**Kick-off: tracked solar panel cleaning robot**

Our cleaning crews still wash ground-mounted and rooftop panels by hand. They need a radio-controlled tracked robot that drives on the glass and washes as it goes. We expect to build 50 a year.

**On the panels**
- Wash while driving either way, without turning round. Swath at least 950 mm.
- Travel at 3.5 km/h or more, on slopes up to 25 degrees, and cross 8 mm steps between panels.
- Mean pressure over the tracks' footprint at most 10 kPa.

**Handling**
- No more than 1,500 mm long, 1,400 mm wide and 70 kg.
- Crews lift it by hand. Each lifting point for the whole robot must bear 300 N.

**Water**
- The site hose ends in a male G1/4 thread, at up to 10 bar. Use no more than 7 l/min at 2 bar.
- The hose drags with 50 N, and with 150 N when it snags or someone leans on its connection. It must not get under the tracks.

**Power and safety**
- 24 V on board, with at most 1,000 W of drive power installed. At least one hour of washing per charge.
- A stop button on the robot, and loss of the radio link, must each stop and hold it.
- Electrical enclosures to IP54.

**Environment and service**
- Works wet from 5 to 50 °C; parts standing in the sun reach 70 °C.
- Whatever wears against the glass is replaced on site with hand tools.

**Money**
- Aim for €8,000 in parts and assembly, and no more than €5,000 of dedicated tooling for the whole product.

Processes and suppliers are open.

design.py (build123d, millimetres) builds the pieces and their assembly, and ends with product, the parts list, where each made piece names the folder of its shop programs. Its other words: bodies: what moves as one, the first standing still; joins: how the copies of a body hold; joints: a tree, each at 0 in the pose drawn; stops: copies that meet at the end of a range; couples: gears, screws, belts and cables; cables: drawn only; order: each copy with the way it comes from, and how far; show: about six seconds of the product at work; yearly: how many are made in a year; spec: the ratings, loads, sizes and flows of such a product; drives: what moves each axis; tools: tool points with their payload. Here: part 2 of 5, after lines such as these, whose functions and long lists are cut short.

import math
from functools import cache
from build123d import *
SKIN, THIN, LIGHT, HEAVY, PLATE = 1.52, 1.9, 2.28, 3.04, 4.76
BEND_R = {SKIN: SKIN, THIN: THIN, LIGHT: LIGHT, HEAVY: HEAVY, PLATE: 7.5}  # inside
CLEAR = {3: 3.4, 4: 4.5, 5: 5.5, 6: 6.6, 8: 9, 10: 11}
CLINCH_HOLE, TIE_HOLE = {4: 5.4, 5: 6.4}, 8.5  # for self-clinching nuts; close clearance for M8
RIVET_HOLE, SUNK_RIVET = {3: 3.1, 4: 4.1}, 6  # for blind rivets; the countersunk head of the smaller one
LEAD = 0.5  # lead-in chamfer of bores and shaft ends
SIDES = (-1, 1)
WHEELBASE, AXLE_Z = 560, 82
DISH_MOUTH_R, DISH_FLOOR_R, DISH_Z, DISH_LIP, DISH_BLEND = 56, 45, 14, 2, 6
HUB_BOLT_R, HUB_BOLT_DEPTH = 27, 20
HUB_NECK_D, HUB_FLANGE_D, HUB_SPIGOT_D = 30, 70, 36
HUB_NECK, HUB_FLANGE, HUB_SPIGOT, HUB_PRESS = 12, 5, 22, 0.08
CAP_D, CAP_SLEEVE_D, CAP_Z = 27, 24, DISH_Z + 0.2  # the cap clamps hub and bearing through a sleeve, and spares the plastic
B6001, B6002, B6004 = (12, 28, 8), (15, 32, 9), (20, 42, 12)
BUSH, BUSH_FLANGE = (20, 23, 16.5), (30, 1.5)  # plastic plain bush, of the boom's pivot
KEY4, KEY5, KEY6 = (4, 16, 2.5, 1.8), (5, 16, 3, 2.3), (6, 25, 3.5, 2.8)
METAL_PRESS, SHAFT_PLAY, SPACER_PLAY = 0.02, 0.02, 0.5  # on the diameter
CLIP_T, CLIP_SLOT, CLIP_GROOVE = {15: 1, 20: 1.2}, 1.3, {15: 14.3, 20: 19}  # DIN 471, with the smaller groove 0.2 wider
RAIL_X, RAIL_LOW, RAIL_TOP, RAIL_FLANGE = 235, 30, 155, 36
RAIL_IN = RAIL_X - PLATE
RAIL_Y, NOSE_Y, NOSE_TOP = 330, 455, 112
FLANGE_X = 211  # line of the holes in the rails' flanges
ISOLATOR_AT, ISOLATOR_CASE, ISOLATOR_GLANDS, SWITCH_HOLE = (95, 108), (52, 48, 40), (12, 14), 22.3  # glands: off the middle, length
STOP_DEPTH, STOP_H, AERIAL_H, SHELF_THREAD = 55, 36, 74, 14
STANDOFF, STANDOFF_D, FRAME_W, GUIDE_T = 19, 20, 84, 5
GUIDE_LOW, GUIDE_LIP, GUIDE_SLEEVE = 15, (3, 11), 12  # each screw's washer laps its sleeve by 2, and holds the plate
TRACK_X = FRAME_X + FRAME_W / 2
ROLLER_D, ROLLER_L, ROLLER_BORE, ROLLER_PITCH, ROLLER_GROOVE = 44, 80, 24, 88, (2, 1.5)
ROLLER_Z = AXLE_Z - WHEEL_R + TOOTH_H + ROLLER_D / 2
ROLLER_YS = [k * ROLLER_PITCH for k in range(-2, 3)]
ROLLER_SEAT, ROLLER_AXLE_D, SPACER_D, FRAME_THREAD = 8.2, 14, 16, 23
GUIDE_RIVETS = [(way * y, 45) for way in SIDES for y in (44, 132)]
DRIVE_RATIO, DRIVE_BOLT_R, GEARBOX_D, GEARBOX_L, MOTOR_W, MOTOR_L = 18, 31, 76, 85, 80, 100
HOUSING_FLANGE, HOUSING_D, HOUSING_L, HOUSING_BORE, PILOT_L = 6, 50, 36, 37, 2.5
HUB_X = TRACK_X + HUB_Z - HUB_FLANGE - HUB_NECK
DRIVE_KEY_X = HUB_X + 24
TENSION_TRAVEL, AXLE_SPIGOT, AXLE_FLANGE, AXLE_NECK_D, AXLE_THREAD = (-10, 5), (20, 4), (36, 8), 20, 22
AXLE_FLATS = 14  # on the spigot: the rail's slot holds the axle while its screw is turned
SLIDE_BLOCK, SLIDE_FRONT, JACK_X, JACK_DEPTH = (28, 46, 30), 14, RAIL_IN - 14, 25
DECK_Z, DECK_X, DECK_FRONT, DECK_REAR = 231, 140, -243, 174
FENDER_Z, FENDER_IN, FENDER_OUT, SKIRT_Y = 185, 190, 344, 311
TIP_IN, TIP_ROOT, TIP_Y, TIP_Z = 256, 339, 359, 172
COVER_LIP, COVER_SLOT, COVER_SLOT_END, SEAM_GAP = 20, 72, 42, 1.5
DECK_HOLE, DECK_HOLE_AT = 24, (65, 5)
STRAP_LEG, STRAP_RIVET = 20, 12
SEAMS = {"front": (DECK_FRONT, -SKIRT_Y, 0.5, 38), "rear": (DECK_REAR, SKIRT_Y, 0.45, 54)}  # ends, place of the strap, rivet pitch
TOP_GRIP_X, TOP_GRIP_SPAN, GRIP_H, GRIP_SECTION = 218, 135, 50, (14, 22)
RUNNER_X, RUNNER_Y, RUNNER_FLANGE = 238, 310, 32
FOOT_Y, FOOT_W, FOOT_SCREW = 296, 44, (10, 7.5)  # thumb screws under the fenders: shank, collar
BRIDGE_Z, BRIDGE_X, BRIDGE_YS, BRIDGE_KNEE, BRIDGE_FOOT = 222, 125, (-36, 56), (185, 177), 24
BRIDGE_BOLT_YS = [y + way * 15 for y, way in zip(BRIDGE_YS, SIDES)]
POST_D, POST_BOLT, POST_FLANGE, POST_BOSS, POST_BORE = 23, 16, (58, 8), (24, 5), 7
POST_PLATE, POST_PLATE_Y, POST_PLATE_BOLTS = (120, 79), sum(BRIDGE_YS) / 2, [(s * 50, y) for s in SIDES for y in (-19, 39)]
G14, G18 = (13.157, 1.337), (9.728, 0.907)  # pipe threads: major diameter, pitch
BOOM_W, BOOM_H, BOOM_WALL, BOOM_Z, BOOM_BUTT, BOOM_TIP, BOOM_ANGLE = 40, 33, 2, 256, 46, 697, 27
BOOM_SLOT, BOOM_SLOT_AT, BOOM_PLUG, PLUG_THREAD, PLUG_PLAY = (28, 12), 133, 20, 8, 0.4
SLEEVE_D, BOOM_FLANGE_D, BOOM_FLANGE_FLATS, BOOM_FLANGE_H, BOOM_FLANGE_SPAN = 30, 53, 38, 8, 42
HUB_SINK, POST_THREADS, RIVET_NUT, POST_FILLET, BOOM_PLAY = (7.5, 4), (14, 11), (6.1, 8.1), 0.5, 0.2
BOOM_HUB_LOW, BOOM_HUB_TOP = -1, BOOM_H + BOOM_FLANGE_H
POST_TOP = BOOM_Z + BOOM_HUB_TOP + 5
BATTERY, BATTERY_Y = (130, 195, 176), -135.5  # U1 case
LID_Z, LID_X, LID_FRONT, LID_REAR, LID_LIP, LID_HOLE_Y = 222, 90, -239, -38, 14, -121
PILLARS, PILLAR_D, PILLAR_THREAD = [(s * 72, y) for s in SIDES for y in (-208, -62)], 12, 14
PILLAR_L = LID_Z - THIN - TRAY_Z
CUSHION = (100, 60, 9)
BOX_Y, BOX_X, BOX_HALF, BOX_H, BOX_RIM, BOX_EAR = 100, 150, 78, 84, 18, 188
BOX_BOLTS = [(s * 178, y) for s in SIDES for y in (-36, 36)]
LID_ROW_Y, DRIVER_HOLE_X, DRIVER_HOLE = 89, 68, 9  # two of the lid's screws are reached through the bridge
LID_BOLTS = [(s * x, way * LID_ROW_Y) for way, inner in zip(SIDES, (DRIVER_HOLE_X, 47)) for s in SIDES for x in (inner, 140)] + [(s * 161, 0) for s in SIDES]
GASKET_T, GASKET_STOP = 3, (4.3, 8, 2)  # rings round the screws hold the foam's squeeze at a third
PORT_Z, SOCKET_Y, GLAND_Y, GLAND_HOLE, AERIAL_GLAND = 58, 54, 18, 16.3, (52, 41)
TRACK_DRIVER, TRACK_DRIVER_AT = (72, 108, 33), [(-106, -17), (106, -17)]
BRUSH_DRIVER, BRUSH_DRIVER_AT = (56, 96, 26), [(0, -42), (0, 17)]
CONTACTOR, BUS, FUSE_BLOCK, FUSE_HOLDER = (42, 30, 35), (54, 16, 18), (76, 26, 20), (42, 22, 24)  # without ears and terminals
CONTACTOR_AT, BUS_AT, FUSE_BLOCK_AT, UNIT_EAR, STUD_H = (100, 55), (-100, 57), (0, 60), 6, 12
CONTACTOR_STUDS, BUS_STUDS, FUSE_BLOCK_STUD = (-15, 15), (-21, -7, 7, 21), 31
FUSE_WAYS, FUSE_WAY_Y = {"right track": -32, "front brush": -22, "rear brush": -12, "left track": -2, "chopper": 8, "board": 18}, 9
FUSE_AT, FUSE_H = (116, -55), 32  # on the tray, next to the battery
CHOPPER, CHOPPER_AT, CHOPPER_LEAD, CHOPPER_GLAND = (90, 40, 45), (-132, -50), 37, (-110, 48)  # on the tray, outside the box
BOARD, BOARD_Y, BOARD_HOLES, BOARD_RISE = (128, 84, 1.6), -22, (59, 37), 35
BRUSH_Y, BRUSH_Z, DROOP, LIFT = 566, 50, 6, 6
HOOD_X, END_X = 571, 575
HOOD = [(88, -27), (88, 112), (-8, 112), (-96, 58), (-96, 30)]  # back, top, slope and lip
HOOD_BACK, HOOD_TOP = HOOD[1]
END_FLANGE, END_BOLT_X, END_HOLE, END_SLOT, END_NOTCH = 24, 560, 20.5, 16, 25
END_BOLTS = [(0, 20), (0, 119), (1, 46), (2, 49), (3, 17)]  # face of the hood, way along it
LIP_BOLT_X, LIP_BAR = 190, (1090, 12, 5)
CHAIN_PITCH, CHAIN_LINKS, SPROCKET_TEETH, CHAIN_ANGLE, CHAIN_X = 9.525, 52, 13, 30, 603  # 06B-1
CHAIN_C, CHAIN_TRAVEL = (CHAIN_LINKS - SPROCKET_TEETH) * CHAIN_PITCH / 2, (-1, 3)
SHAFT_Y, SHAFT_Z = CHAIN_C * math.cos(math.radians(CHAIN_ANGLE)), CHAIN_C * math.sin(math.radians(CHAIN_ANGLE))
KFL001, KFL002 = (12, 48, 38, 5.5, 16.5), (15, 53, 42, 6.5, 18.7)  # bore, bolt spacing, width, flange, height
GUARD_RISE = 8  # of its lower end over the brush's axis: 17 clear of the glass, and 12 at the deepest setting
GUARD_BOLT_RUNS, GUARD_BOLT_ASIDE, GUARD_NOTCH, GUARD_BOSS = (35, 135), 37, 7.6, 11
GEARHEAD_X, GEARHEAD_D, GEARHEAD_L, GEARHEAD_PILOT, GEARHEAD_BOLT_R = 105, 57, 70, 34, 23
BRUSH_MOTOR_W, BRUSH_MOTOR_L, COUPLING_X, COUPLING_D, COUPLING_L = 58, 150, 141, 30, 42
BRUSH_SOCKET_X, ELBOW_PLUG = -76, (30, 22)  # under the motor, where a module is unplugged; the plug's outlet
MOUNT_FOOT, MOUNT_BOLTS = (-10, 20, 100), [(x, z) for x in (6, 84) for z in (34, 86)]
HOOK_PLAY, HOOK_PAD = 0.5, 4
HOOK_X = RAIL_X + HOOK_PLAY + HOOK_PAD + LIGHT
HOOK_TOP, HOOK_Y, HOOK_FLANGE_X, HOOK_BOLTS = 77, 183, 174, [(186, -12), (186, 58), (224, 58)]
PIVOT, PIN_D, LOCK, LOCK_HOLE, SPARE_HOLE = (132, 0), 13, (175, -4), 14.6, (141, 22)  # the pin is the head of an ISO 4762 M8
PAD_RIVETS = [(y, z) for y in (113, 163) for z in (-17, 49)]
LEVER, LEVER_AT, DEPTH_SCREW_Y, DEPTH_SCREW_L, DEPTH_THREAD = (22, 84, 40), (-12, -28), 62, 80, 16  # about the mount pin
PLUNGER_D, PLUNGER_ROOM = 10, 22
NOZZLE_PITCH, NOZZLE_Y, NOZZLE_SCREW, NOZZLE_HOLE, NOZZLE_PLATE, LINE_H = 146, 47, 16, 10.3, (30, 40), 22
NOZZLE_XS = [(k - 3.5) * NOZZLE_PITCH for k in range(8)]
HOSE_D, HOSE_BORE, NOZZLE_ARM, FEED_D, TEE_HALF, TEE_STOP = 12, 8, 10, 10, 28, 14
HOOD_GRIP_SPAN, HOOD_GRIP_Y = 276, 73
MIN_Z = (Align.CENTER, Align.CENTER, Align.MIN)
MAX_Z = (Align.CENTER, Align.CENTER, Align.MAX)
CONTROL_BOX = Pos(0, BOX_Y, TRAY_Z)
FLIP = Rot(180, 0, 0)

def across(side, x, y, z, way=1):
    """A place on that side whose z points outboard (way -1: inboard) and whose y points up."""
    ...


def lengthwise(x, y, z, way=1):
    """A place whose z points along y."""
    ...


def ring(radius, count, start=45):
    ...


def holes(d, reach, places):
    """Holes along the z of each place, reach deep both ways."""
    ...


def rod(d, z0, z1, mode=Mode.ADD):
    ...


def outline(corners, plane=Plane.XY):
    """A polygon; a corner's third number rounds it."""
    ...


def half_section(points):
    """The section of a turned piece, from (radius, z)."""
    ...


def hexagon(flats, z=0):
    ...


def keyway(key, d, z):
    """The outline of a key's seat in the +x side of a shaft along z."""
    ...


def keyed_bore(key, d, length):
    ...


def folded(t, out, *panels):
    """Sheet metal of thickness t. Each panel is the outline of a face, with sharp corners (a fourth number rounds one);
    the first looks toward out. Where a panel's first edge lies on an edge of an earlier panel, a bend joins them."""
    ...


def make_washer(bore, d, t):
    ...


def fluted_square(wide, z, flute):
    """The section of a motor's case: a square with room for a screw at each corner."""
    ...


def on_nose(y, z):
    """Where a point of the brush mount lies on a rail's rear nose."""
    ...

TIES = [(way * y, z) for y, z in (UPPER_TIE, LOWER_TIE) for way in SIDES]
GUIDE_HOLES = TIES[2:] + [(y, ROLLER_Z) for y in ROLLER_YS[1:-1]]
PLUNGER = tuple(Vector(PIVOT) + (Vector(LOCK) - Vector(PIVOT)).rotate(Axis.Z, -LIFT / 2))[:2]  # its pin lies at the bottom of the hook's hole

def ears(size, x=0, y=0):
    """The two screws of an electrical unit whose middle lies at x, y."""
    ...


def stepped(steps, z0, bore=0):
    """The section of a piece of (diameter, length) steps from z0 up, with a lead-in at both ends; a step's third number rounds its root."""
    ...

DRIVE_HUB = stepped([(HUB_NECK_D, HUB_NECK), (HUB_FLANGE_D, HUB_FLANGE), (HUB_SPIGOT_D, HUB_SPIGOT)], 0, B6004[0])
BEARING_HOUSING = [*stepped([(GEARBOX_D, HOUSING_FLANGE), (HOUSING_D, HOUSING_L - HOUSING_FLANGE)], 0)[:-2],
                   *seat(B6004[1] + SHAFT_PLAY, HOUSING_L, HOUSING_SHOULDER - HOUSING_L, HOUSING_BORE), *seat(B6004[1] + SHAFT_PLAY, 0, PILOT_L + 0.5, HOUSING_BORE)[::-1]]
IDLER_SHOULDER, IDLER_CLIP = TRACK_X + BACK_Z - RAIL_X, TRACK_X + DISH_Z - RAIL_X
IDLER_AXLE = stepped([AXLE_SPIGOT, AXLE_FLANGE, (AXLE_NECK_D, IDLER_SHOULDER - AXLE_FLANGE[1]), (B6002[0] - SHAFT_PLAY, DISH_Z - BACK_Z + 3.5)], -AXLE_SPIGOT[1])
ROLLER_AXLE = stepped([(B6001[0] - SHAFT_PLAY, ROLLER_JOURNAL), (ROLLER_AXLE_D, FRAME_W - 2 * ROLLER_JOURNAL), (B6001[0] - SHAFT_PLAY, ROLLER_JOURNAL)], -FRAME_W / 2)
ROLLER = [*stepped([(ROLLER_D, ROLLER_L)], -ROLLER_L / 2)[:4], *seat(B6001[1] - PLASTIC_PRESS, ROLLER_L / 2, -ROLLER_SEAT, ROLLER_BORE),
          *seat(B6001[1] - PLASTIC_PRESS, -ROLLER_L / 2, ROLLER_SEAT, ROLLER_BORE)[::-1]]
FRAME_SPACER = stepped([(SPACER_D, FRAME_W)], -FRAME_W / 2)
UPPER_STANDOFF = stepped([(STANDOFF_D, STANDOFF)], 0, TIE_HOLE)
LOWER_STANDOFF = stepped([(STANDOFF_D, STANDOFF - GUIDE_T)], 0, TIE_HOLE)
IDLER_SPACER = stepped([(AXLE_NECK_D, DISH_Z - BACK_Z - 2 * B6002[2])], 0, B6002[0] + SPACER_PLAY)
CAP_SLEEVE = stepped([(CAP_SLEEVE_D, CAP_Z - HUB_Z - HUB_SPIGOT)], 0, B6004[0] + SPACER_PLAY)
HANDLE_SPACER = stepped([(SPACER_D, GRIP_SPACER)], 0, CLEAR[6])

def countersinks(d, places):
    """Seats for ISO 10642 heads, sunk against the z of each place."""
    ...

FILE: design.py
@cache
def make_drive_hub():
    with BuildPart() as hub:
        revolve(half_section(DRIVE_HUB), Axis.Z)
        keyed_bore(KEY6, B6004[0], 50)
        holes(CLEAR[6], HUB_FLANGE, [(u, v, HUB_NECK + HUB_FLANGE / 2) for u, v in ring(HUB_BOLT_R, 4)])
        countersinks(6, [Pos(u, v, HUB_NECK) * FLIP for u, v in ring(HUB_BOLT_R, 4)])
    return hub.part


@cache
def make_bearing_housing():
    with BuildPart() as housing:
        revolve(half_section(BEARING_HOUSING), Axis.Z)
        holes(CLEAR[6], HOUSING_FLANGE, ring(DRIVE_BOLT_R, 4))
    return housing.part


@cache
def make_shaft_seal():
    r, outer = HUB_NECK_D / 2, B6004[1] / 2 + 0.05  # its rubber case is squeezed in the bore
    with BuildPart() as seal:
        revolve(half_section([(outer, 0), (outer, 7), (r + 0.8, 7), (r + 0.8, 3.5), (r, 2), (r + 0.8, 0.5), (r + 2, 0.5), (r + 2, 5.5), (outer - 1.5, 5.5), (outer - 1.5, 0)]), Axis.Z)
    return seal.part


@cache
def make_cap_sleeve():
    with BuildPart() as sleeve:
        revolve(half_section(CAP_SLEEVE), Axis.Z)
    return sleeve.part


@cache
def make_wheel_cap():
    with BuildPart() as cap:
        rod(CAP_D, 0, HEAVY)
        holes(CLEAR[6], HEAVY, [(0, 0)])
    return cap.part


@cache
def make_gearbox_case():
    """Two planetary stages; z = 0 is the face that bears on the rail"""
    with BuildPart() as case:
        rod(GEARBOX_D, 15 - GEARBOX_L, 0)
        rod(B6004[1] - 0.06, 0, PLATE + PILOT_L)
        extrude(fluted_square(MOTOR_W, -GEARBOX_L, 6), amount=15)
        rod(25.1, -20, PLATE + PILOT_L, Mode.SUBTRACT)
        rod(60, -65, -20, Mode.SUBTRACT)
        rod(14.1, -GEARBOX_L, -65, Mode.SUBTRACT)
        holes(6, 14, ring(DRIVE_BOLT_R, 4))
    return case.part


OUTPUT_END = TRACK_X + DISH_Z - 1 - RAIL_IN


@cache
def make_gearbox_output():
    with BuildPart() as shaft:
        revolve(half_section(stepped([(58, 21.9), (25, 20.1 + HUB_X - B6004[2] - RAIL_IN), (B6004[0] - SHAFT_PLAY, OUTPUT_END + RAIL_IN - HUB_X + B6004[2])], -42)), Axis.Z)
        extrude(keyway(KEY6, B6004[0], DRIVE_KEY_X - RAIL_IN), amount=KEY6[0], mode=Mode.SUBTRACT)
        holes(6, 17, [(0, 0, OUTPUT_END)])
    return shaft.part


@cache
def make_track_motor_stator():
    back = -GEARBOX_L - MOTOR_L
    with BuildPart() as case:
        extrude(fluted_square(MOTOR_W, back, 11), amount=MOTOR_L)
        rod(41, back + 14, -GEARBOX_L - 14, Mode.SUBTRACT)
        rod(14.1, back, -GEARBOX_L, Mode.SUBTRACT)
    return case.part


@cache
def make_track_motor_rotor():
    back = -GEARBOX_L - MOTOR_L
    with BuildPart() as rotor:
        rod(14, back, -42.2)  # its end is the sun wheel
        rod(40, back + 14.1, -GEARBOX_L - 14.1)
        rod(10, back - 20, back)
        rod(56, back - 9, back - 5)  # the brake's disc
    return rotor.part


@cache
def make_track_brake():
    back = -GEARBOX_L - MOTOR_L
    with BuildPart() as brake:
        rod(76, back - 32, back)
        rod(57, back - 9.2, back - 4.8, Mode.SUBTRACT)
        rod(15, back - 22, back, Mode.SUBTRACT)
    return brake.part


@cache
def make_idler_axle():
    with BuildPart() as axle:
        revolve(half_section(IDLER_AXLE), Axis.Z)
        add(Pos(0, 0, IDLER_CLIP) * make_washer(CLIP_GROOVE[15], AXLE_NECK_D, CLIP_SLOT), mode=Mode.SUBTRACT)
        with BuildSketch():
            Circle(AXLE_SPIGOT[0])
            Rectangle(AXLE_FLANGE[0], AXLE_FLATS, mode=Mode.SUBTRACT)
        extrude(amount=-AXLE_SPIGOT[1], mode=Mode.SUBTRACT)
        holes(10, AXLE_THREAD, [(0, 0, -AXLE_SPIGOT[1])])
    return axle.part


@cache
def make_idler_spacer():
    with BuildPart() as spacer:
        revolve(half_section(IDLER_SPACER), Axis.Z)
    return spacer.part


@cache
def make_slide_block():
    wide, long, high = SLIDE_BLOCK
    with BuildPart() as block:
        with Locations((0, long / 2 - SLIDE_FRONT, 0)):
            Box(wide, long, high)
        holes(CLEAR[10], wide, [across(1, 0, 0, 0)])
        holes(6, JACK_DEPTH, [lengthwise(0, long - SLIDE_FRONT, 0)])
    return block.part


@cache
def make_roller():
    wide, deep = ROLLER_GROOVE
    with BuildPart() as roller:
        revolve(half_section(ROLLER), Axis.Z)
        add(Pos(0, 0, -wide / 2) * make_washer(ROLLER_D - 2 * deep, ROLLER_D + 2, wide), mode=Mode.SUBTRACT)
    return roller.part


@cache
def make_roller_axle():
    """Its inner screw takes high-strength locker, so that the outer one gives first when a belt is changed."""
    with BuildPart() as axle:
        revolve(half_section(ROLLER_AXLE), Axis.Z)
        holes(8, FRAME_THREAD, [(0, 0, way * FRAME_W / 2) for way in SIDES])
    return axle.part


@cache
def make_frame_spacer():
    with BuildPart() as spacer:
        revolve(half_section(FRAME_SPACER), Axis.Z)
        holes(8, FRAME_THREAD, [(0, 0, way * FRAME_W / 2) for way in SIDES])
    return spacer.part


@cache
def make_upper_standoff():
    with BuildPart() as standoff:
        revolve(half_section(UPPER_STANDOFF), Axis.Z)
    return standoff.part


@cache
def make_lower_standoff():
    with BuildPart() as standoff:
        revolve(half_section(LOWER_STANDOFF), Axis.Z)
    return standoff.part


@cache
def make_handle_spacer():
    with BuildPart() as spacer:
        revolve(half_section(HANDLE_SPACER), Axis.Z)
    return spacer.part


@cache
def make_roller_plate():
    half = [(193, 27, 15), (179, 167, 12), (110, 62, 8)]
    with BuildPart() as plate:
        extrude(outline(half + [(-y, z, r) for y, z, r in half[::-1]]), amount=SKIN)
        holes(TIE_HOLE, SKIN, TIES + [(y, ROLLER_Z) for y in ROLLER_YS])
        holes(RIVET_HOLE[3], SKIN, GUIDE_RIVETS)
    return plate.part


@cache
def make_guide_plate():
    """Reaches down beside the belt and keeps it on its wheels."""
    half = [(162, GUIDE_LOW, 2), (162, 67, 6), (135, 87, 10), (109, 66, 8)]
    with BuildPart() as plate:
        extrude(outline(half + [(-y, z, r) for y, z, r in half[::-1]], Plane.XY.offset(GUIDE_T)), amount=-GUIDE_T - GUIDE_LIP[0], dir=(0, 0, 1))
        with Locations((0, GUIDE_LOW + GUIDE_LIP[1])):  # the rebate for the roller plate
            Box(WHEELBASE, WHEELBASE, GUIDE_T, align=(Align.CENTER, Align.MIN, Align.MAX), mode=Mode.SUBTRACT)
        holes(GUIDE_SLEEVE, GUIDE_T, GUIDE_HOLES)
        holes(RIVET_HOLE[3], GUIDE_T, GUIDE_RIVETS)
    return plate.part


# ======== cover

def seam(name, side):
    """The place of the strap under a corner of the cover (x along the seam, z out), and the angle by which each leg falls."""
    top_y, low_y, share, _ = SEAMS[name]
    top, low = Vector(side * DECK_X, top_y, DECK_Z), Vector(side * FENDER_IN, low_y, FENDER_Z)
    faces = [(n if n.Z > 0 else -n).normalized() for n in ((low - top).cross(Vector(way)) for way in ((1, 0, 0), (0, 1, 0)))]
    out, fall = (faces[0] + faces[1]).normalized(), faces[0].get_angle(faces[1]) / 2
    return Plane(top + (low - top) * share - out * (SKIN / math.cos(math.radians(fall))), x_dir=low - top, z_dir=out).location, fall


def strap_rivets(name):
    """On the strap's upper faces."""
    fall, pitch = seam(name, 1)[1], SEAMS[name][3]
    return [Rot(-leg * fall, 0, 0) * Pos(way * pitch / 2, leg * STRAP_RIVET) for leg in SIDES for way in SIDES]


COVER_RIVETS = [seam(name, s)[0] * p * Pos(0, 0, SKIN) for name in SEAMS for s in SIDES for p in strap_rivets(name)]


@cache
def make_cover():
    panels = [[(-DECK_X, DECK_FRONT, DECK_Z), (DECK_X, DECK_FRONT, DECK_Z), (DECK_X, DECK_REAR, DECK_Z), (-DECK_X, DECK_REAR, DECK_Z)]]
    for s in SIDES:
        panels.append([(s * DECK_X, DECK_FRONT, DECK_Z), (s * DECK_X, DECK_REAR, DECK_Z), (s * FENDER_IN, SKIRT_Y, FENDER_Z), (s * FENDER_IN, -SKIRT_Y, FENDER_Z)])
        fender = [(FENDER_IN, -SKIRT_Y, 0), (FENDER_IN, SKIRT_Y, 0), (TIP_IN, SKIRT_Y, 14), (TIP_IN, TIP_ROOT, 0), (FENDER_OUT, TIP_ROOT, 0),
                  (FENDER_OUT, -TIP_ROOT, 0), (TIP_IN, -TIP_ROOT, 0), (TIP_IN, -SKIRT_Y, 14)]
        panels.append([(s * x, y, FENDER_Z, r) for x, y, r in fender])
        for end in SIDES:
            panels.append([(s * TIP_IN, end * TIP_ROOT, FENDER_Z), (s * FENDER_OUT, end * TIP_ROOT, FENDER_Z), (s * FENDER_OUT, end * TIP_Y, TIP_Z, 2), (s * TIP_IN, end * TIP_Y, TIP_Z, 2)])
    high, low = DECK_X - SEAM_GAP, FENDER_IN - SEAM_GAP
    for top_y, low_y, _, _ in SEAMS.values():
        panels.append([(-high, top_y, DECK_Z), (high, top_y, DECK_Z), (low, low_y, FENDER_Z), (-low, low_y, FENDER_Z)])
    panels.append([(-low + 3, -SKIRT_Y, FENDER_Z), (low - 3, -SKIRT_Y, FENDER_Z), (low - 3, -SKIRT_Y, FENDER_Z - COVER_LIP, 2), (-low + 3, -SKIRT_Y, FENDER_Z - COVER_LIP, 2)])
    with BuildPart() as cover:
        add(folded(SKIN, (0, 0, 1), *panels))
        with BuildSketch(Plane.XY.offset(DECK_Z)):  # with the boom turned over this slot and the thumb screws out, the cover is lifted 10, drawn 15 rearward past the boom's butt, and taken up
            with Locations((0, COVER_SLOT_END - TIP_Y)):
                SlotOverall(2 * TIP_Y, COVER_SLOT, rotation=90)
        extrude(amount=-100, mode=Mode.SUBTRACT)
        holes(DECK_HOLE, SKIN, [(*DECK_HOLE_AT, DECK_Z)])
        holes(RIVET_HOLE[4], 2 * SKIN, COVER_RIVETS)
        holes(CLEAR[6], SKIN, [(s * TOP_GRIP_X, way * TOP_GRIP_SPAN / 2, FENDER_Z) for s in SIDES for way in SIDES])
    return cover.part


def corner_strap(name):
    fall, half = math.radians(seam(name, 1)[1]), SEAMS[name][3] / 2 + 8
    y, z = STRAP_LEG * math.cos(fall), -STRAP_LEG * math.sin(fall)
    with BuildPart() as strap:
        add(folded(SKIN, (0, 0, 1), *[[(-half, 0, 0), (half, 0, 0), (half, leg * y, z, 4), (-half, leg * y, z, 4)] for leg in SIDES]))
        holes(RIVET_HOLE[4], 2 * SKIN, strap_rivets(name))
    return strap.part


@cache
def make_front_strap():
    return corner_strap("front")


@cache
def make_rear_strap():
    return corner_strap("rear")


@cache
def make_cover_runner():
    """An angle under each fender. The handle is screwed through it, and its two feet to the rail, so that the handles bear the
    whole robot. Only its ends show."""
    x, y, top = RUNNER_X, RUNNER_Y, FENDER_Z - SKIN
    end = y - FOOT_W - 2 * LIGHT  # the long flange leaves room for the punch that bends the feet
    flanges = [(-end, end, top, x - RUNNER_FLANGE), *[(way * (y - FOOT_W), way * y, RAIL_TOP, RAIL_X - RAIL_FLANGE) for way in SIDES]]
    with BuildPart() as runner:
        add(folded(LIGHT, (1, 0, 0), [(x, -y, RAIL_TOP), (x, y, RAIL_TOP), (x, y, top), (x, -y, top)],
                   *[[(x, a, z), (x, b, z), (edge, b, z, 3), (edge, a, z, 3)] for a, b, z, edge in flanges]))
        holes(CLEAR[6], LIGHT, [(TOP_GRIP_X, way * TOP_GRIP_SPAN / 2, top) for way in SIDES])
        holes(CLEAR[6], LIGHT, [(FLANGE_X, way * FOOT_Y, RAIL_TOP) for way in SIDES])
    return runner.part


# ======== boom and water supply

@cache
def make_bridge():
    z, (knee_x, knee_z), end, foot = BRIDGE_Z, BRIDGE_KNEE, RAIL_X - 2, RAIL_TOP + HEAVY
    front, rear = BRIDGE_YS
    panels = [[(-BRIDGE_X, front, z), (BRIDGE_X, front, z), (BRIDGE_X, rear, z), (-BRIDGE_X, rear, z)]]
    for y, toe in ((front, front - BRIDGE_FOOT), (rear, rear + BRIDGE_FOOT)):
        half = [(BRIDGE_X, z, 0), (BRIDGE_X, z - 10, 0), (knee_x, knee_z, 8), (end, knee_z, 4), (end, foot, 0)]
        panels.append([(-BRIDGE_X, y, z), *[(x, y, v, r) for x, v, r in half], *[(-x, y, v, r) for x, v, r in half[:0:-1]]])
        panels += [[(way * (end - 34), y, foot), (way * end, y, foot), (way * end, toe, foot, 4), (way * (end - 34), toe, foot, 4)] for way in SIDES]
    with BuildPart() as bridge:
        add(folded(HEAVY, (0, 0, 1), *panels))
        holes(POST_D + 0.3, HEAVY, [(0, 0, z)])
        holes(DRIVER_HOLE, HEAVY, [(s * DRIVER_HOLE_X, BOX_Y - LID_ROW_Y, z) for s in SIDES])
        holes(CLEAR[5], HEAVY, [(a * POST_BOLT, b * POST_BOLT, z) for a in SIDES for b in SIDES] + [(*p, z) for p in POST_PLATE_BOLTS])
        holes(CLEAR[5], HEAVY, [(s * FLANGE_X, y, foot) for s in SIDES for y in BRIDGE_BOLT_YS])
    return bridge.part


@cache
def make_post_plate():
    """Takes the post's moment out to the bridge's folds when somebody leans on the boom"""
    with BuildPart() as plate:
        with BuildSketch():
            with Locations((0, POST_PLATE_Y)):
                RectangleRounded(*POST_PLATE, 5)
        extrude(amount=PLATE)
        holes(POST_D + 0.3, PLATE, [(0, 0)])
        holes(CLEAR[5], PLATE, [(a * POST_BOLT, b * POST_BOLT) for a in SIDES for b in SIDES])
        holes(CLINCH_HOLE[5], PLATE, POST_PLATE_BOLTS)
    return plate.part


POST_SEAT = BRIDGE_Z - HEAVY - PLATE  # the post's origin, on the face of its flange
POST_LOW = -POST_FLANGE[1] - POST_BOSS[1]
POST_SHOULDER, POST_CLIP = (BOOM_Z + z - POST_SEAT for z in (BOOM_HUB_LOW - BUSH_FLANGE[1], BOOM_HUB_TOP + BUSH_FLANGE[1] + BOOM_PLAY))
POST = stepped([POST_BOSS, POST_FLANGE, (POST_D, POST_SHOULDER), (BUSH[0] - SHAFT_PLAY, POST_TOP - POST_SEAT - POST_SHOULDER, POST_FILLET)], POST_LOW, POST_BORE)
BOOM_HUB = stepped([(SLEEVE_D - 0.06, BOOM_H - BOOM_HUB_LOW), (BOOM_FLANGE_D, BOOM_FLANGE_H)], BOOM_HUB_LOW, BUSH[1] - 2 * METAL_PRESS)
BOOM_HUB_SCREWS = [way * BOOM_FLANGE_SPAN / 2 for way in SIDES]
PLUG_YS = (BOOM_PLUG / 2 - BOOM_BUTT, BOOM_TIP - BOOM_PLUG / 2)
PLUG_SECTION = (BOOM_W - 2 * BOOM_WALL, BOOM_H - 2 * BOOM_WALL)


@cache
def make_post():
    """Hollow: the water comes down through it, so it is of the same stainless as valve and swivel.
    150 N on the boom's tip bends its seat to 135 MPa, and presses the bushes with 11 MPa."""
    with BuildPart() as post:
        revolve(half_section(POST), Axis.Z)
        add(Pos(0, 0, POST_CLIP) * make_washer(CLIP_GROOVE[BUSH[0]], POST_D, CLIP_SLOT), mode=Mode.SUBTRACT)
        holes(G14[0], POST_THREADS[0], [(0, 0, POST_LOW)])  # G1/4
        holes(G18[0], POST_THREADS[1], [(0, 0, POST_TOP - POST_SEAT)])  # G1/8
        holes(5, POST_FLANGE[1], [(a * POST_BOLT, b * POST_BOLT) for a in SIDES for b in SIDES])
    return post.part


@cache
def make_boom_hub():
    with BuildPart() as hub:
        revolve(half_section(BOOM_HUB), Axis.Z)
        Box(2 * BOOM_FLANGE_D, BOOM_FLANGE_FLATS, 4 * BOOM_H, mode=Mode.INTERSECT)
        holes(CLEAR[4], BOOM_FLANGE_H, [(u, 0, BOOM_H) for u in BOOM_HUB_SCREWS])
        holes(*HUB_SINK, [(u, 0, BOOM_HUB_TOP) for u in BOOM_HUB_SCREWS])
    return hub.part


@cache
def make_boom_bush():
    """As pressed in; z = 0 is the hub's end."""
    (bore, d, long), (flange, t), r = BUSH, BUSH_FLANGE, BUSH[0] / 2 + 0.03
    with BuildPart() as bush:
        revolve(half_section([(r, t - long), (d / 2 - LEAD, t - long), (d / 2, t - long + LEAD), (d / 2, 0), (flange / 2, 0), (flange / 2, t), (bore / 2 + LEAD, t), (r, t - LEAD)]), Axis.Z)
    return bush.part


@cache
def make_boom():
    """The site's hose screws into the plug at the tip, which takes all its pull. From there the boom's own tube leads out through the slot to the swivel."""
    with BuildPart() as boom:
        with BuildSketch(Plane.XZ.offset(BOOM_BUTT)):
            with Locations((0, BOOM_H / 2)):
                Rectangle(BOOM_W, BOOM_H)
                Rectangle(*PLUG_SECTION, mode=Mode.SUBTRACT)
        extrude(amount=-BOOM_BUTT - BOOM_TIP)
        holes(SLEEVE_D, BOOM_H, [(0, 0)])
        with Locations(*[(0, y, BOOM_H) for y in BOOM_HUB_SCREWS]):
            CounterSinkHole(RIVET_NUT[0] / 2, RIVET_NUT[1] / 2, BOOM_WALL, 90)
        holes(CLEAR[4], BOOM_W, [across(1, 0, y, BOOM_H / 2) for y in PLUG_YS])
        with BuildSketch(Plane.XY.offset(BOOM_H)):
            with Locations((0, BOOM_SLOT_AT)):
                SlotOverall(*BOOM_SLOT, rotation=90)
        extrude(amount=-BOOM_WALL, mode=Mode.SUBTRACT)
    return boom.part


@cache
def make_boom_plug():
    wide, high = (size - PLUG_PLAY for size in PLUG_SECTION)
    with BuildPart() as plug:
        with BuildSketch():
            RectangleRounded(wide, high, 2)
        extrude(amount=BOOM_PLUG / 2, both=True)
        holes(G14[0], BOOM_PLUG, [(0, 0)])  # G1/4, ISO 228
        holes(4, PLUG_THREAD, [across(s, wide / 2, 0, 0) for s in SIDES])
    return plug.part


def push_in_port(place, tube, stop, end):
    """The mouth of a push-in fitting along the z of place: the tube goes in from end as far as stop."""
    with Locations(place):
        rod(tube + 7, 0, end - 4)
        rod(tube + 2.5, end - 4, end - 2)
        rod(tube + 6, end - 2, end)
        rod(tube, stop, end, Mode.SUBTRACT)


INLET_STOP, INLET_L = 3, 24


@cache
def make_boom_inlet():
    """Screws into the tip's plug from inside"""
    with BuildPart() as inlet:
        rod(G14[0], -7, 0)
        extrude(hexagon(17), amount=5.5)
        push_in_port(Location(), FEED_D, INLET_STOP, INLET_L)
        rod(7.5, -7, INLET_STOP, Mode.SUBTRACT)
    return inlet.part


@cache
def make_swivel_stem():
    with BuildPart() as stem:
        rod(G18[0], -7, 0)
        extrude(hexagon(17), amount=4)
        rod(13, 4, 22)
        rod(17, 22, 25)
        rod(6, -7, 18, Mode.SUBTRACT)
        holes(6, 4, [lengthwise(0, 4, 14)])
    return stem.part


@cache
def make_swivel_elbow():
    with BuildPart() as elbow:
        rod(20, 4, 22)
        push_in_port(lengthwise(0, 0, 14), FEED_D, 14, 30)
        rod(13, 4, 22, Mode.SUBTRACT)
        holes(6, 8, [lengthwise(0, 8, 14)])
    return elbow.part


WATER_VALVE_L, WATER_TEE_DROP = 38, 19
WATER_Z = POST_SEAT + POST_LOW - WATER_VALVE_L - WATER_TEE_DROP


@cache
def make_water_valve():
    """Screws into the post from below"""
    with BuildPart() as valve:
        rod(G14[0], 0, 9)
        Box(26, 26, WATER_VALVE_L, align=MAX_Z)
        with Locations(across(1, 13, 0, -WATER_VALVE_L / 2)):  # the coil
            rod(12, 0, 42)
            with Locations((0, 0, 4)):
                Box(30, 28, 32, align=MIN_Z)
        rod(6, -WATER_VALVE_L, 9, Mode.SUBTRACT)
        holes(G14[0], 11, [(0, 0, -WATER_VALVE_L)])
    return valve.part


@cache
def make_water_tee():
    with BuildPart() as tee:
        rod(G14[0], 0, 9)
        extrude(hexagon(17), amount=-6)
        rod(15, -WATER_TEE_DROP, -6)
        for s in SIDES:
            push_in_port(across(s, 0, 0, -WATER_TEE_DROP), FEED_D, 10, 26)
        rod(6, -WATER_TEE_DROP, 9, Mode.SUBTRACT)
        holes(7, 10, [across(1, 0, 0, -WATER_TEE_DROP)])
    return tee.part


# ======== battery and control box

PILLAR = stepped([(PILLAR_D, PILLAR_L)], 0)
BATTERY_PLUG, PACK_SOCKET, PACK_PLUG = (BATTERY[0] / 2, -45, 90), (46, 30, 47), (21, 64, 47)  # on the battery
PLUG_NOSE, PLUG_DETENT = (17, 23, 43), 0.4
ON_PACK = Pos(*BATTERY_PLUG) * Pos((PACK_SOCKET[0] - PACK_PLUG[0]) / 2, PACK_SOCKET[1] / 2)


@cache
def make_battery():
    """Lifts out by its grip once the lid's thumb screws are off, and is charged off the robot by its plug."""
    with BuildPart() as battery:
        with BuildSketch():
            RectangleRounded(*BATTERY[:2], 6)
        extrude(amount=BATTERY[2])
        chamfer(battery.edges().group_by(Axis.Z)[-1], 3)
        with Locations(*[(s * 26, 10, BATTERY[2]) for s in SIDES]):  # the grip
            Box(32, 90, 28, align=MAX_Z, mode=Mode.SUBTRACT)
        with Locations(BATTERY_PLUG):
            Box(*PACK_SOCKET)
        add(ON_PACK * make_battery_plug(), mode=Mode.SUBTRACT)
    return battery.part


@cache
def make_battery_plug():
    with BuildPart() as plug:
        Box(*PACK_PLUG, align=(Align.CENTER, Align.MIN, Align.CENTER))
        chamfer(plug.edges().filter_by(Axis.Y), 2)
        Box(*PLUG_NOSE, align=(Align.CENTER, Align.MAX, Align.CENTER))
        with Locations((PLUG_NOSE[0] / 2 + PLUG_DETENT - 2, -6)):  # the hump of its sprung contacts clicks in
            Cylinder(2, 16)
    return plug.part


@cache
def make_pillar():
    with BuildPart() as pillar:
        revolve(half_section(PILLAR), Axis.Z)
        holes(5, PILLAR_THREAD, [(0, 0, 0), (0, 0, PILLAR_L)])
    return pillar.part


@cache
def make_battery_lid():
    x, front, rear = LID_X, LID_FRONT, LID_REAR
    lips = [((-x + 5, front), (x - 5, front)), *[((s * x, front + 5), (s * x, rear)) for s in SIDES]]
    with BuildPart() as lid:
        add(folded(THIN, (0, 0, 1), [(-x, front, 0), (x, front, 0), (x, rear, 0), (-x, rear, 0)], *[[(*a, 0), (*b, 0), (*b, -LID_LIP, 2), (*a, -LID_LIP, 2)] for a, b in lips]))
        holes(CLEAR[5], THIN, PILLARS)
        holes(11, THIN, [(0, LID_HOLE_Y)])
    return lid.part


@cache
def make_battery_cushion():
    with BuildPart() as cushion:
        with BuildSketch():
            RectangleRounded(*CUSHION[:2], 5)
        extrude(amount=-CUSHION[2])
    return cushion.part


def driver_screws(size):
    return [(0, way * (size[1] / 2 - 5)) for way in SIDES]


BOX_FLOOR = CONTROL_BOX * Pos(0, 0, THIN)
TRACK_DRIVERS = [Pos(*p) * Rot(0, 0, turn) for p, turn in zip(TRACK_DRIVER_AT, (0, 180))]
BRUSH_DRIVERS = [Pos(*p) * Rot(0, 0, 90) for p in BRUSH_DRIVER_AT]
UNIT_STUDS = [*[p * Pos(*q) for p in TRACK_DRIVERS for q in driver_screws(TRACK_DRIVER)], *[p * Pos(*q) for p in BRUSH_DRIVERS for q in driver_screws(BRUSH_DRIVER)],
              *[Pos(*p) for size, at in ((CONTACTOR, CONTACTOR_AT), (BUS, BUS_AT), (FUSE_BLOCK, FUSE_BLOCK_AT)) for p in ears(size, *at)]]
WALL_GLANDS = [lengthwise(x, way * BOX_HALF, z, way) for way, (x, z) in zip(SIDES, (CHOPPER_GLAND, AERIAL_GLAND))]
BOARD_POSTS = [(a * BOARD_HOLES[0], BOARD_Y + b * BOARD_HOLES[1]) for a in SIDES for b in SIDES]


@cache
def make_box_body():
    """Flush studs close the only holes in its floor."""
    x, z = BOX_X, BOX_H - PLATE
    walls = [[(-x, s * BOX_HALF, 0), (x, s * BOX_HALF, 0), (x, s * BOX_HALF, z), (-x, s * BOX_HALF, z)] for s in SIDES]
    with BuildPart() as body:
        add(folded(THIN, (0, 0, -1), [(-BOX_EAR, -BOX_HALF, 0), (BOX_EAR, -BOX_HALF, 0), (BOX_EAR, BOX_HALF, 0), (-BOX_EAR, BOX_HALF, 0)], *walls))
        holes(CLEAR[5], THIN, BOX_BOLTS)
        holes(4, THIN, UNIT_STUDS)
        holes(3, THIN, BOARD_POSTS)
        holes(GLAND_HOLE, THIN, WALL_GLANDS)
    return body.part

@cache
def make_box_end():
    y, z = BOX_HALF - THIN, BOX_H - PLATE
    with BuildPart() as end:
        extrude(outline([(-y, THIN, BEND_R[THIN]), (y, THIN, BEND_R[THIN]), (y, z), (-y, z)], Plane.YZ.offset(BOX_X)), amount=-THIN)
        holes(20.3, THIN, [across(1, BOX_X, u, PORT_Z) for u in (-SOCKET_Y, SOCKET_Y)])
        holes(GLAND_HOLE, THIN, [across(1, BOX_X, u, PORT_Z) for u in (-GLAND_Y, GLAND_Y)])
    return end.part


def box_mouth():
    with BuildSketch() as mouth:
        RectangleRounded(2 * (BOX_X + BOX_RIM), 2 * (BOX_HALF + BOX_RIM), 12)
        RectangleRounded(2 * (BOX_X - THIN), 2 * (BOX_HALF - THIN), 3, mode=Mode.SUBTRACT)
    return mouth.sketch


@cache
def make_box_rim():
    """An unbroken seat for the gasket, with the lid's threads outside the walls."""
    with BuildPart() as rim:
        extrude(box_mouth(), amount=PLATE)
        holes(4, PLATE, LID_BOLTS)
    return rim.part


@cache
def make_box_gasket():
    with BuildPart() as gasket:
        extrude(box_mouth(), amount=GASKET_T)
        holes(GASKET_STOP[1] + 0.3, GASKET_T, LID_BOLTS)
    return gasket.part


@cache
def make_box_lid():
    with BuildPart() as lid:
        with BuildSketch():
            RectangleRounded(2 * (BOX_X + BOX_RIM), 2 * (BOX_HALF + BOX_RIM), 12)
        extrude(amount=THIN)
        holes(CLEAR[4], THIN, LID_BOLTS)
    return lid.part


@cache
def make_driver(size):
    wide, long, high = size
    with BuildPart() as driver:
        Box(wide, long, 3, align=MIN_Z)  # its base takes the heat to the box's floor
        with Locations((-6, 0, 3)):
            Box(wide - 12, long - 22, high - 3, align=MIN_Z)
        with Locations((wide / 2 - 6, 0, 3)):  # terminals
            Box(12, long - 30, 15, align=MIN_Z)
        holes(4, 2, [(wide / 2 - 6, 8 * k, 18) for k in range(-3, 4)])
        holes(CLEAR[4], 3, driver_screws(size))
    return driver.part


def eared_case(size, screw):
    with BuildPart() as case:
        with BuildSketch():
            SlotCenterToCenter(size[0] + 2 * UNIT_EAR, 12)
        extrude(amount=3)
        Box(*size, align=MIN_Z)
        holes(CLEAR[screw], 3, ears(size))
    return case.part


@cache
def make_power_unit(size, studs):
    """Contactor or terminal bar, with M5 studs on top."""
    with BuildPart() as unit:
        add(eared_case(size, 4))
        with Locations(*[(x, 0, size[2]) for x in studs]):
            Cylinder(2.5, STUD_H, align=MIN_Z)
    return unit.part


@cache
def make_fuse_block():
    """Its stud feeds the ways of the four drivers and the chopper; the board's way has an inlet of its own."""
    high = FUSE_BLOCK[2]
    with BuildPart() as block:
        add(eared_case(FUSE_BLOCK, 4))
        with Locations((FUSE_BLOCK_STUD, 0, high)):
            Cylinder(2.5, STUD_H, align=MIN_Z)
        with Locations(*[(x, 0, high) for x in FUSE_WAYS.values()]):  # the blade fuses
            Box(4, 11, 9, align=MIN_Z)
        holes(4, 2, [*[(x, -FUSE_WAY_Y, high) for x in FUSE_WAYS.values()], (FUSE_WAYS["board"], FUSE_WAY_Y, high)])
    return block.part


@cache
def make_fuse_holder():
    with BuildPart() as holder:
        add(eared_case(FUSE_HOLDER, 5))
        with GridLocations(30, 0, 2, 1):  # the seals of its two leads
            Cylinder(5.5, FUSE_H, align=MIN_Z)
    return holder.part


@cache
def make_chopper():
    """Burns what the tracks feed back downhill when the pack is full: 276 W at most, on 25 degrees at full speed."""
    with BuildPart() as chopper:
        add(eared_case(CHOPPER, 5))
        with Locations((0, 0, CHOPPER[2])), GridLocations(0, 7, 1, 5):  # between its fins
            Box(CHOPPER[0], 4, 4, align=MAX_Z, mode=Mode.SUBTRACT)
    return chopper.part


@cache
def make_controller_board():
    with BuildPart() as board:
        with BuildSketch():
            Rectangle(*BOARD[:2])
        extrude(amount=BOARD[2])
        holes(3.2, BOARD[2], [(a * BOARD_HOLES[0], b * BOARD_HOLES[1]) for a in SIDES for b in SIDES])
    return board.part


@cache
def make_board_standoff():
    with BuildPart() as standoff:
        extrude(hexagon(5.5), amount=BOARD_RISE)
        holes(3, 8, [(0, 0, 0), (0, 0, BOARD_RISE)])
    return standoff.part


@cache
def make_receiver():
    with BuildPart() as receiver:
        Box(24, 43, 15, align=MIN_Z)
        fillet(receiver.edges().filter_by(Axis.Z), 2)
    return receiver.part


@cache
def make_aerial():
    with BuildPart() as aerial:
        rod(22, -SHELF_THREAD, 0)
        revolve(half_section([(0, 0), (14, 0), (14, 5), (5, 10), (3.5, 24), (3, AERIAL_H, 1.5), (0, AERIAL_H)]), Axis.Z)
    return aerial.part


@cache
def make_gland():
    with BuildPart() as gland:
        rod(16, -8, 0)
        extrude(hexagon(19), amount=5)
        rod(16, 5, 7)
        extrude(hexagon(19, 7), amount=9)
        with Locations((0, 0, 16)):
            Cone(9.3, 6.5, 6, align=MIN_Z)
        rod(9, -8, 22, Mode.SUBTRACT)
    return gland.part


def socket_mouth():
    with BuildPart() as mouth:
        rod(26, 0, 3)
        rod(20, 3, 12)
        rod(14, 4, 12, Mode.SUBTRACT)
        with Locations((0, 7, 8)):  # its key
            Box(2, 2.4, 8)
    return mouth.part


@cache
def make_motor_socket():
    with BuildPart() as socket:
        rod(20, -14, 0)
        add(socket_mouth())
    return socket.part


@cache
def make_motor_plug(elbow=False):
    """An elbow's lead leaves toward -x."""
    with BuildPart() as plug:
        revolve(half_section([(0, 4), (6.95, 4), (6.95, 12), (10, 12), (10, 4), (12.5, 4), (12.5, 16), (10, 17), (10, 26), (6, 32), (0, 32)]), Axis.Z)
        with Locations((0, 7, 8)):
            Box(2.2, 2.6, 8, mode=Mode.SUBTRACT)
        if elbow:
            with Locations(across(-1, 0, 0, ELBOW_PLUG[1])):
                Cone(7.5, 5.5, ELBOW_PLUG[0], align=MIN_Z)
    return plug.part


@cache
def make_stop_body():
    with BuildPart() as body:
        rod(22, -SHELF_THREAD, 0)
        rod(34, 0, 10)
    return body.part


@cache
def make_stop_contacts():
    """Potted, with the lead moulded in."""
    with BuildPart() as contacts:
        revolve(half_section([(0, -SHELF_THREAD), (10, -SHELF_THREAD), (10, 12 - STOP_DEPTH), (4.5, -STOP_DEPTH), (0, -STOP_DEPTH)]), Axis.Z)
    return contacts.part


@cache
def make_stop_head():
    with BuildPart() as head:
        rod(18, 10, 20)
        rod(40, 20, STOP_H)
        fillet(head.edges().group_by(Axis.Z)[-1], 10)
    return head.part


@cache
def make_isolator_body():
    """Goes in from behind, with its studs shut in its case; z = 0 is the panel's inner face."""
    aside, long = ISOLATOR_GLANDS
    with BuildPart() as body:
        with BuildSketch():
            RectangleRounded(*ISOLATOR_CASE[:2], 6)
        extrude(amount=-ISOLATOR_CASE[2])
        rod(22, 0, 14)
        with Locations(*[(way * aside, 0, -ISOLATOR_CASE[2]) for way in SIDES]):
            Cone(6.5, 9, long, align=MAX_Z)
    return body.part


@cache
def make_isolator_key():
    with BuildPart() as key:
        rod(14, 14, 22)
        with Locations((0, 0, 22)):
            Box(38, 7, 16, align=MIN_Z)
        fillet(key.edges().filter_by(Axis.Y).group_by(Axis.Z)[-1], 5)
    return key.part


# ======== brush module

def hood_face(k, inset=0):
    """The ends of the hood's k-th face in the section, moved inset toward the brush, and its outward normal."""
    a, b = Vector(0, *HOOD[k]), Vector(0, *HOOD[k + 1])
    out = (b - a).normalized().cross(Vector(1, 0, 0))
    return a - out * inset, b - out * inset, out


def on_hood(x, k, run):
    a, b, out = hood_face(k)
    return Plane(a + (b - a).normalized() * run + Vector(x, 0, 0), x_dir=(1, 0, 0), z_dir=out).location


def on_chain(x, run=0, aside=0, way=1):
    """A place at x, run from the brush toward the long shaft and aside of that line; z points along x."""
    return Rot(CHAIN_ANGLE, 0, 0) * across(1, x, run, aside, way)


GUARD_START = Vector(0, GUARD_RISE).rotate(Axis.Z, -CHAIN_ANGLE - DROOP)  # run and aside
GUARD_LINE = Vector(CHAIN_C, 0) - GUARD_START
ON_GUARD = Plane(GUARD_START, x_dir=GUARD_LINE).location
GUARD_BOSSES = [ON_GUARD * Pos(run, 0) * Rot(0, 0, way * 90) * Pos(GUARD_BOLT_ASIDE, 0) for run in GUARD_BOLT_RUNS for way in SIDES]  # x points outward
GUARD_BOLTS = [tuple(p.position)[:2] for p in GUARD_BOSSES]
END_SCREWS = [on_hood(s * END_BOLT_X, k, run) for s in SIDES for k, run in END_BOLTS]
LIP_SCREWS = [on_hood(s * LIP_BOLT_X, *END_BOLTS[-1]) for s in SIDES]
BACK_NUTS = [(s * x, z) for s in SIDES for x, z in HOOK_BOLTS] + MOUNT_BOLTS
NOZZLES = [Pos(x, NOZZLE_Y, HOOD_TOP) for x in NOZZLE_XS]
LINE_Z = HOOD_TOP + LINE_H


@cache
def make_hood():
    with BuildPart() as hood:
        add(folded(THIN, (0, 1, 0), *[[(-HOOD_X, *a), (HOOD_X, *a), (HOOD_X, *b), (-HOOD_X, *b)] for a, b in zip(HOOD, HOOD[1:])]))
        holes(CLEAR[5], THIN, END_SCREWS + LIP_SCREWS)
        holes(CLINCH_HOLE[5], THIN, [lengthwise(x, HOOD_BACK, z) for x, z in BACK_NUTS])
        holes(NOZZLE_HOLE, THIN, NOZZLES)
        holes(CLINCH_HOLE[4], THIN, [p * Pos(0, -NOZZLE_SCREW) for p in NOZZLES])
        holes(CLEAR[6], THIN, [(way * HOOD_GRIP_SPAN / 2, HOOD_GRIP_Y, HOOD_TOP) for way in SIDES])
    return hood.part


@cache
def make_chain_end_plate():
    faces = [hood_face(k, THIN) for k in range(4)]
    corners = [faces[0][0], *[p[1] + p[2] * THIN - (p[2] + q[2]) * (THIN / (1 + p[2].dot(q[2]))) for p, q in zip(faces, faces[1:])], faces[3][1]]
    web = [*[(END_X, p.Y, p.Z) for p in corners], (END_X, -71, HOOD[4][1], 3), (END_X, -32, HOOD[0][1], 10)]
    flanges = []
    for a, b, gaps in zip(corners, corners[1:], ((1, 5.5), (END_NOTCH, 2), (2, 3.5), (3.5, 0))):
        a, b = a + (b - a).normalized() * gaps[0], b - (b - a).normalized() * gaps[1]
        flanges.append([(END_X, a.Y, a.Z), (END_X, b.Y, b.Z), (END_X - END_FLANGE, b.Y, b.Z, 2), (END_X - END_FLANGE, a.Y, a.Z, 2)])
    with BuildPart() as plate:
        add(folded(LIGHT, (1, 0, 0), web, *flanges))
        with BuildSketch(Plane.YZ.offset(END_X)):  # the brush goes in through this slot
            with Locations((0, -20)):
                SlotCenterToCenter(40, END_SLOT, rotation=90)
            Circle(END_HOLE / 2)
        extrude(amount=-LIGHT, mode=Mode.SUBTRACT)
        holes(CLEAR[6], LIGHT, [on_chain(END_X, way * KFL002[1] / 2) for way in SIDES])
        holes(CLINCH_HOLE[4], LIGHT, [on_chain(END_X, *p) for p in GUARD_BOLTS[:2]])
        holes(CLINCH_HOLE[5], THIN + LIGHT + 1, END_SCREWS[len(END_BOLTS):])
    return plate.part


@cache
def make_idle_end_plate():
    with BuildPart() as plate:
        add(make_chain_end_plate())
        mirror(about=Plane.YZ, mode=Mode.REPLACE)
    return plate.part


@cache
def make_lip_bar():
    """Stiffens the hood's lip from inside"""
    with BuildPart() as bar:
        Box(*LIP_BAR)
        holes(5, LIP_BAR[2], [(s * LIP_BOLT_X, 0) for s in SIDES])
    return bar.part


def hook_cuts(x, depth):
    """The slot that drops over the mount pin, the hole for the plunger, and a spare one."""
    y, z = PIVOT
    r = PIN_D / 2 + 0.15
    with BuildSketch(Plane.YZ.offset(x)) as cuts:
        with Locations(PIVOT):
            Circle(r)
        Polygon((y + r, z), (y - r, z), (y - r, z - 14), (y - r - 5, z - 30), (y + r + 22, z - 30), (y + r, z - 10), align=None)
        with Locations(LOCK):
            Circle(LOCK_HOLE / 2)
        with Locations(SPARE_HOLE):
            SlotOverall(14, 10, rotation=110)
    extrude(cuts.sketch, amount=-depth, mode=Mode.SUBTRACT)


@cache
def make_left_hook():
    x, back, top, low = HOOK_X, HOOD_BACK, HOOK_TOP, HOOD[0][1]
    web = [(x, back, low), (x, 174, low, 10), (x, 190, -14, 10), (x, HOOK_Y, 14, 10), (x, HOOK_Y, top), (x, back, top)]
    gusset = [(x, back + 6, top), (x, HOOK_Y, top), (x - 30, HOOK_Y, top, 3), (x - 92, 118, top, 3), (x - 92, back + 6, top, 3)]
    flange = [(x, back, low), (x, back, top - 6), (HOOK_FLANGE_X, back, top - 6, 3), (HOOK_FLANGE_X, back, low, 3)]
    with BuildPart() as hook:
        add(folded(LIGHT, (1, 0, 0), web, gusset, flange))
        hook_cuts(x, LIGHT)
        holes(RIVET_HOLE[3], LIGHT, [across(1, x, y, z) for y, z in PAD_RIVETS])
        holes(CLEAR[5], LIGHT, [lengthwise(u, back, z) for u, z in HOOK_BOLTS])
    return hook.part


@cache
def make_right_hook():
    with BuildPart() as hook:
        add(make_left_hook())
        mirror(about=Plane.YZ, mode=Mode.REPLACE)
    return hook.part


@cache
def make_left_hook_pad():
    x = HOOK_X - LIGHT
    with BuildPart() as pad:
        extrude(outline([(103, -25, 3), (173, -25, 8), (188, -13, 8), (196, 8, 8), (196, 62, 6), (103, 62, 3)], Plane.YZ.offset(x)), amount=-HOOK_PAD)
        hook_cuts(x, HOOK_PAD)
        with Locations(*[across(1, x - HOOK_PAD, y, z, -1) for y, z in PAD_RIVETS]):
            CounterSinkHole(RIVET_HOLE[3] / 2, SUNK_RIVET / 2, HOOK_PAD, 90)
    return pad.part


@cache
def make_right_hook_pad():
    with BuildPart() as pad:
        add(make_left_hook_pad())
        mirror(about=Plane.YZ, mode=Mode.REPLACE)
    return pad.part


NOSE_SLOPE = math.degrees(math.atan2(RAIL_TOP - NOSE_TOP, NOSE_Y - RAIL_Y))
LEVER_PLACE = Pos(0, *PIVOT) * Rot(NOSE_SLOPE - DROOP, 0, 0)  # in the module; parallel to the nose's flange
LEVER_PLUNGER, LEVER_TOP = tuple((LEVER_PLACE.inverse() * Pos(0, *PLUNGER)).position)[1:], LEVER_AT[1] + LEVER[2]
UNDER_FLANGE = (Vector(NOSE_Y, NOSE_TOP) - Vector(on_nose(*PIVOT))).rotate(Axis.Z, NOSE_SLOPE).Y - PLATE


@cache
def make_depth_lever():
    """Inside a rail's nose, clamped by the mount pin's nut. The module rests on its plunger, and its screw, which bears on the
    rail's flange, sets the bristles' depth from 6 to 20"""
    with BuildPart() as lever:
        with Locations((0, *LEVER_AT)):
            Box(*LEVER, align=(Align.CENTER, Align.MIN, Align.MIN))
        holes(TIE_HOLE, LEVER[0], [across(1, 0, 0, 0)])
        holes(16, LEVER[0], [across(1, 0, *LEVER_PLUNGER)])  # M16 x 1.5
        holes(6, LEVER[2], [(0, DEPTH_SCREW_Y, LEVER_TOP)])
        holes(CLEAR[6], LEVER[2] - DEPTH_THREAD, [(0, DEPTH_SCREW_Y, LEVER_AT[1])])
    return lever.part


@cache
def make_plunger_body():
    with BuildPart() as body:
        rod(16, -26, 0)
        extrude(hexagon(19), amount=8)
        rod(PLUNGER_D + 0.06, -26, 8, Mode.SUBTRACT)
    return body.part


@cache
def make_plunger_pin():
    with BuildPart() as pin:
        r = PLUNGER_D / 2
        revolve(half_section([(0, -34), (r - LEAD, -34), (r, LEAD - 34), (r, 8), (9.5, 8), (9.5, 18, 5), (15.5, 26, 3), (14, 37, 4), (0, 37)]), Axis.Z)
    return pin.part


@cache
def make_motor_mount():
    x, (end, low, high) = GEARHEAD_X + HEAVY, MOUNT_FOOT
    face = [(x, HOOD_BACK, low), (x, HOOD_BACK, high), (x, SHAFT_Y + 31, SHAFT_Z + 43, 30), (x, SHAFT_Y + 31, SHAFT_Z - 22, 30), (x, HOOD_BACK + 18, low, 6)]
    foot = [(x, HOOD_BACK, low), (x, HOOD_BACK, high - 4), (end, HOOD_BACK, high - 4), (end, HOOD_BACK, low)]
    under = SHAFT_Z - BRUSH_MOTOR_W / 2 - 0.5  # a cheek catches the motor when a hand or a bump bends it down
    cheek = [(end, HOOD_BACK, low), (end, HOOD_BACK, under), (end, SHAFT_Y + 19, under, 3), (end, SHAFT_Y + 19, under - 16, 6), (end, HOOD_BACK + 30, low, 6)]
    with BuildPart() as mount:
        add(folded(HEAVY, (1, 0, 0), face, foot, cheek))
        holes(GEARHEAD_PILOT + 0.3, HEAVY, [across(1, x, SHAFT_Y, SHAFT_Z)])
        holes(CLEAR[4], HEAVY, [across(1, x, SHAFT_Y + u, SHAFT_Z + v) for u, v in ring(GEARHEAD_BOLT_R, 4)])
        holes(CLEAR[5], HEAVY, [lengthwise(u, HOOD_BACK, z) for u, z in MOUNT_BOLTS])
    return mount.part


GEARHEAD_NOSE, BRUSH_OUTPUT = 22, COUPLING_X - 1 - GEARHEAD_X
BRUSH_SOCKET = Plane((0, -BRUSH_MOTOR_W / 2, BRUSH_SOCKET_X - GEARHEAD_X), x_dir=(0, 0, 1), z_dir=(0, -1, 0)).location  # on the motor
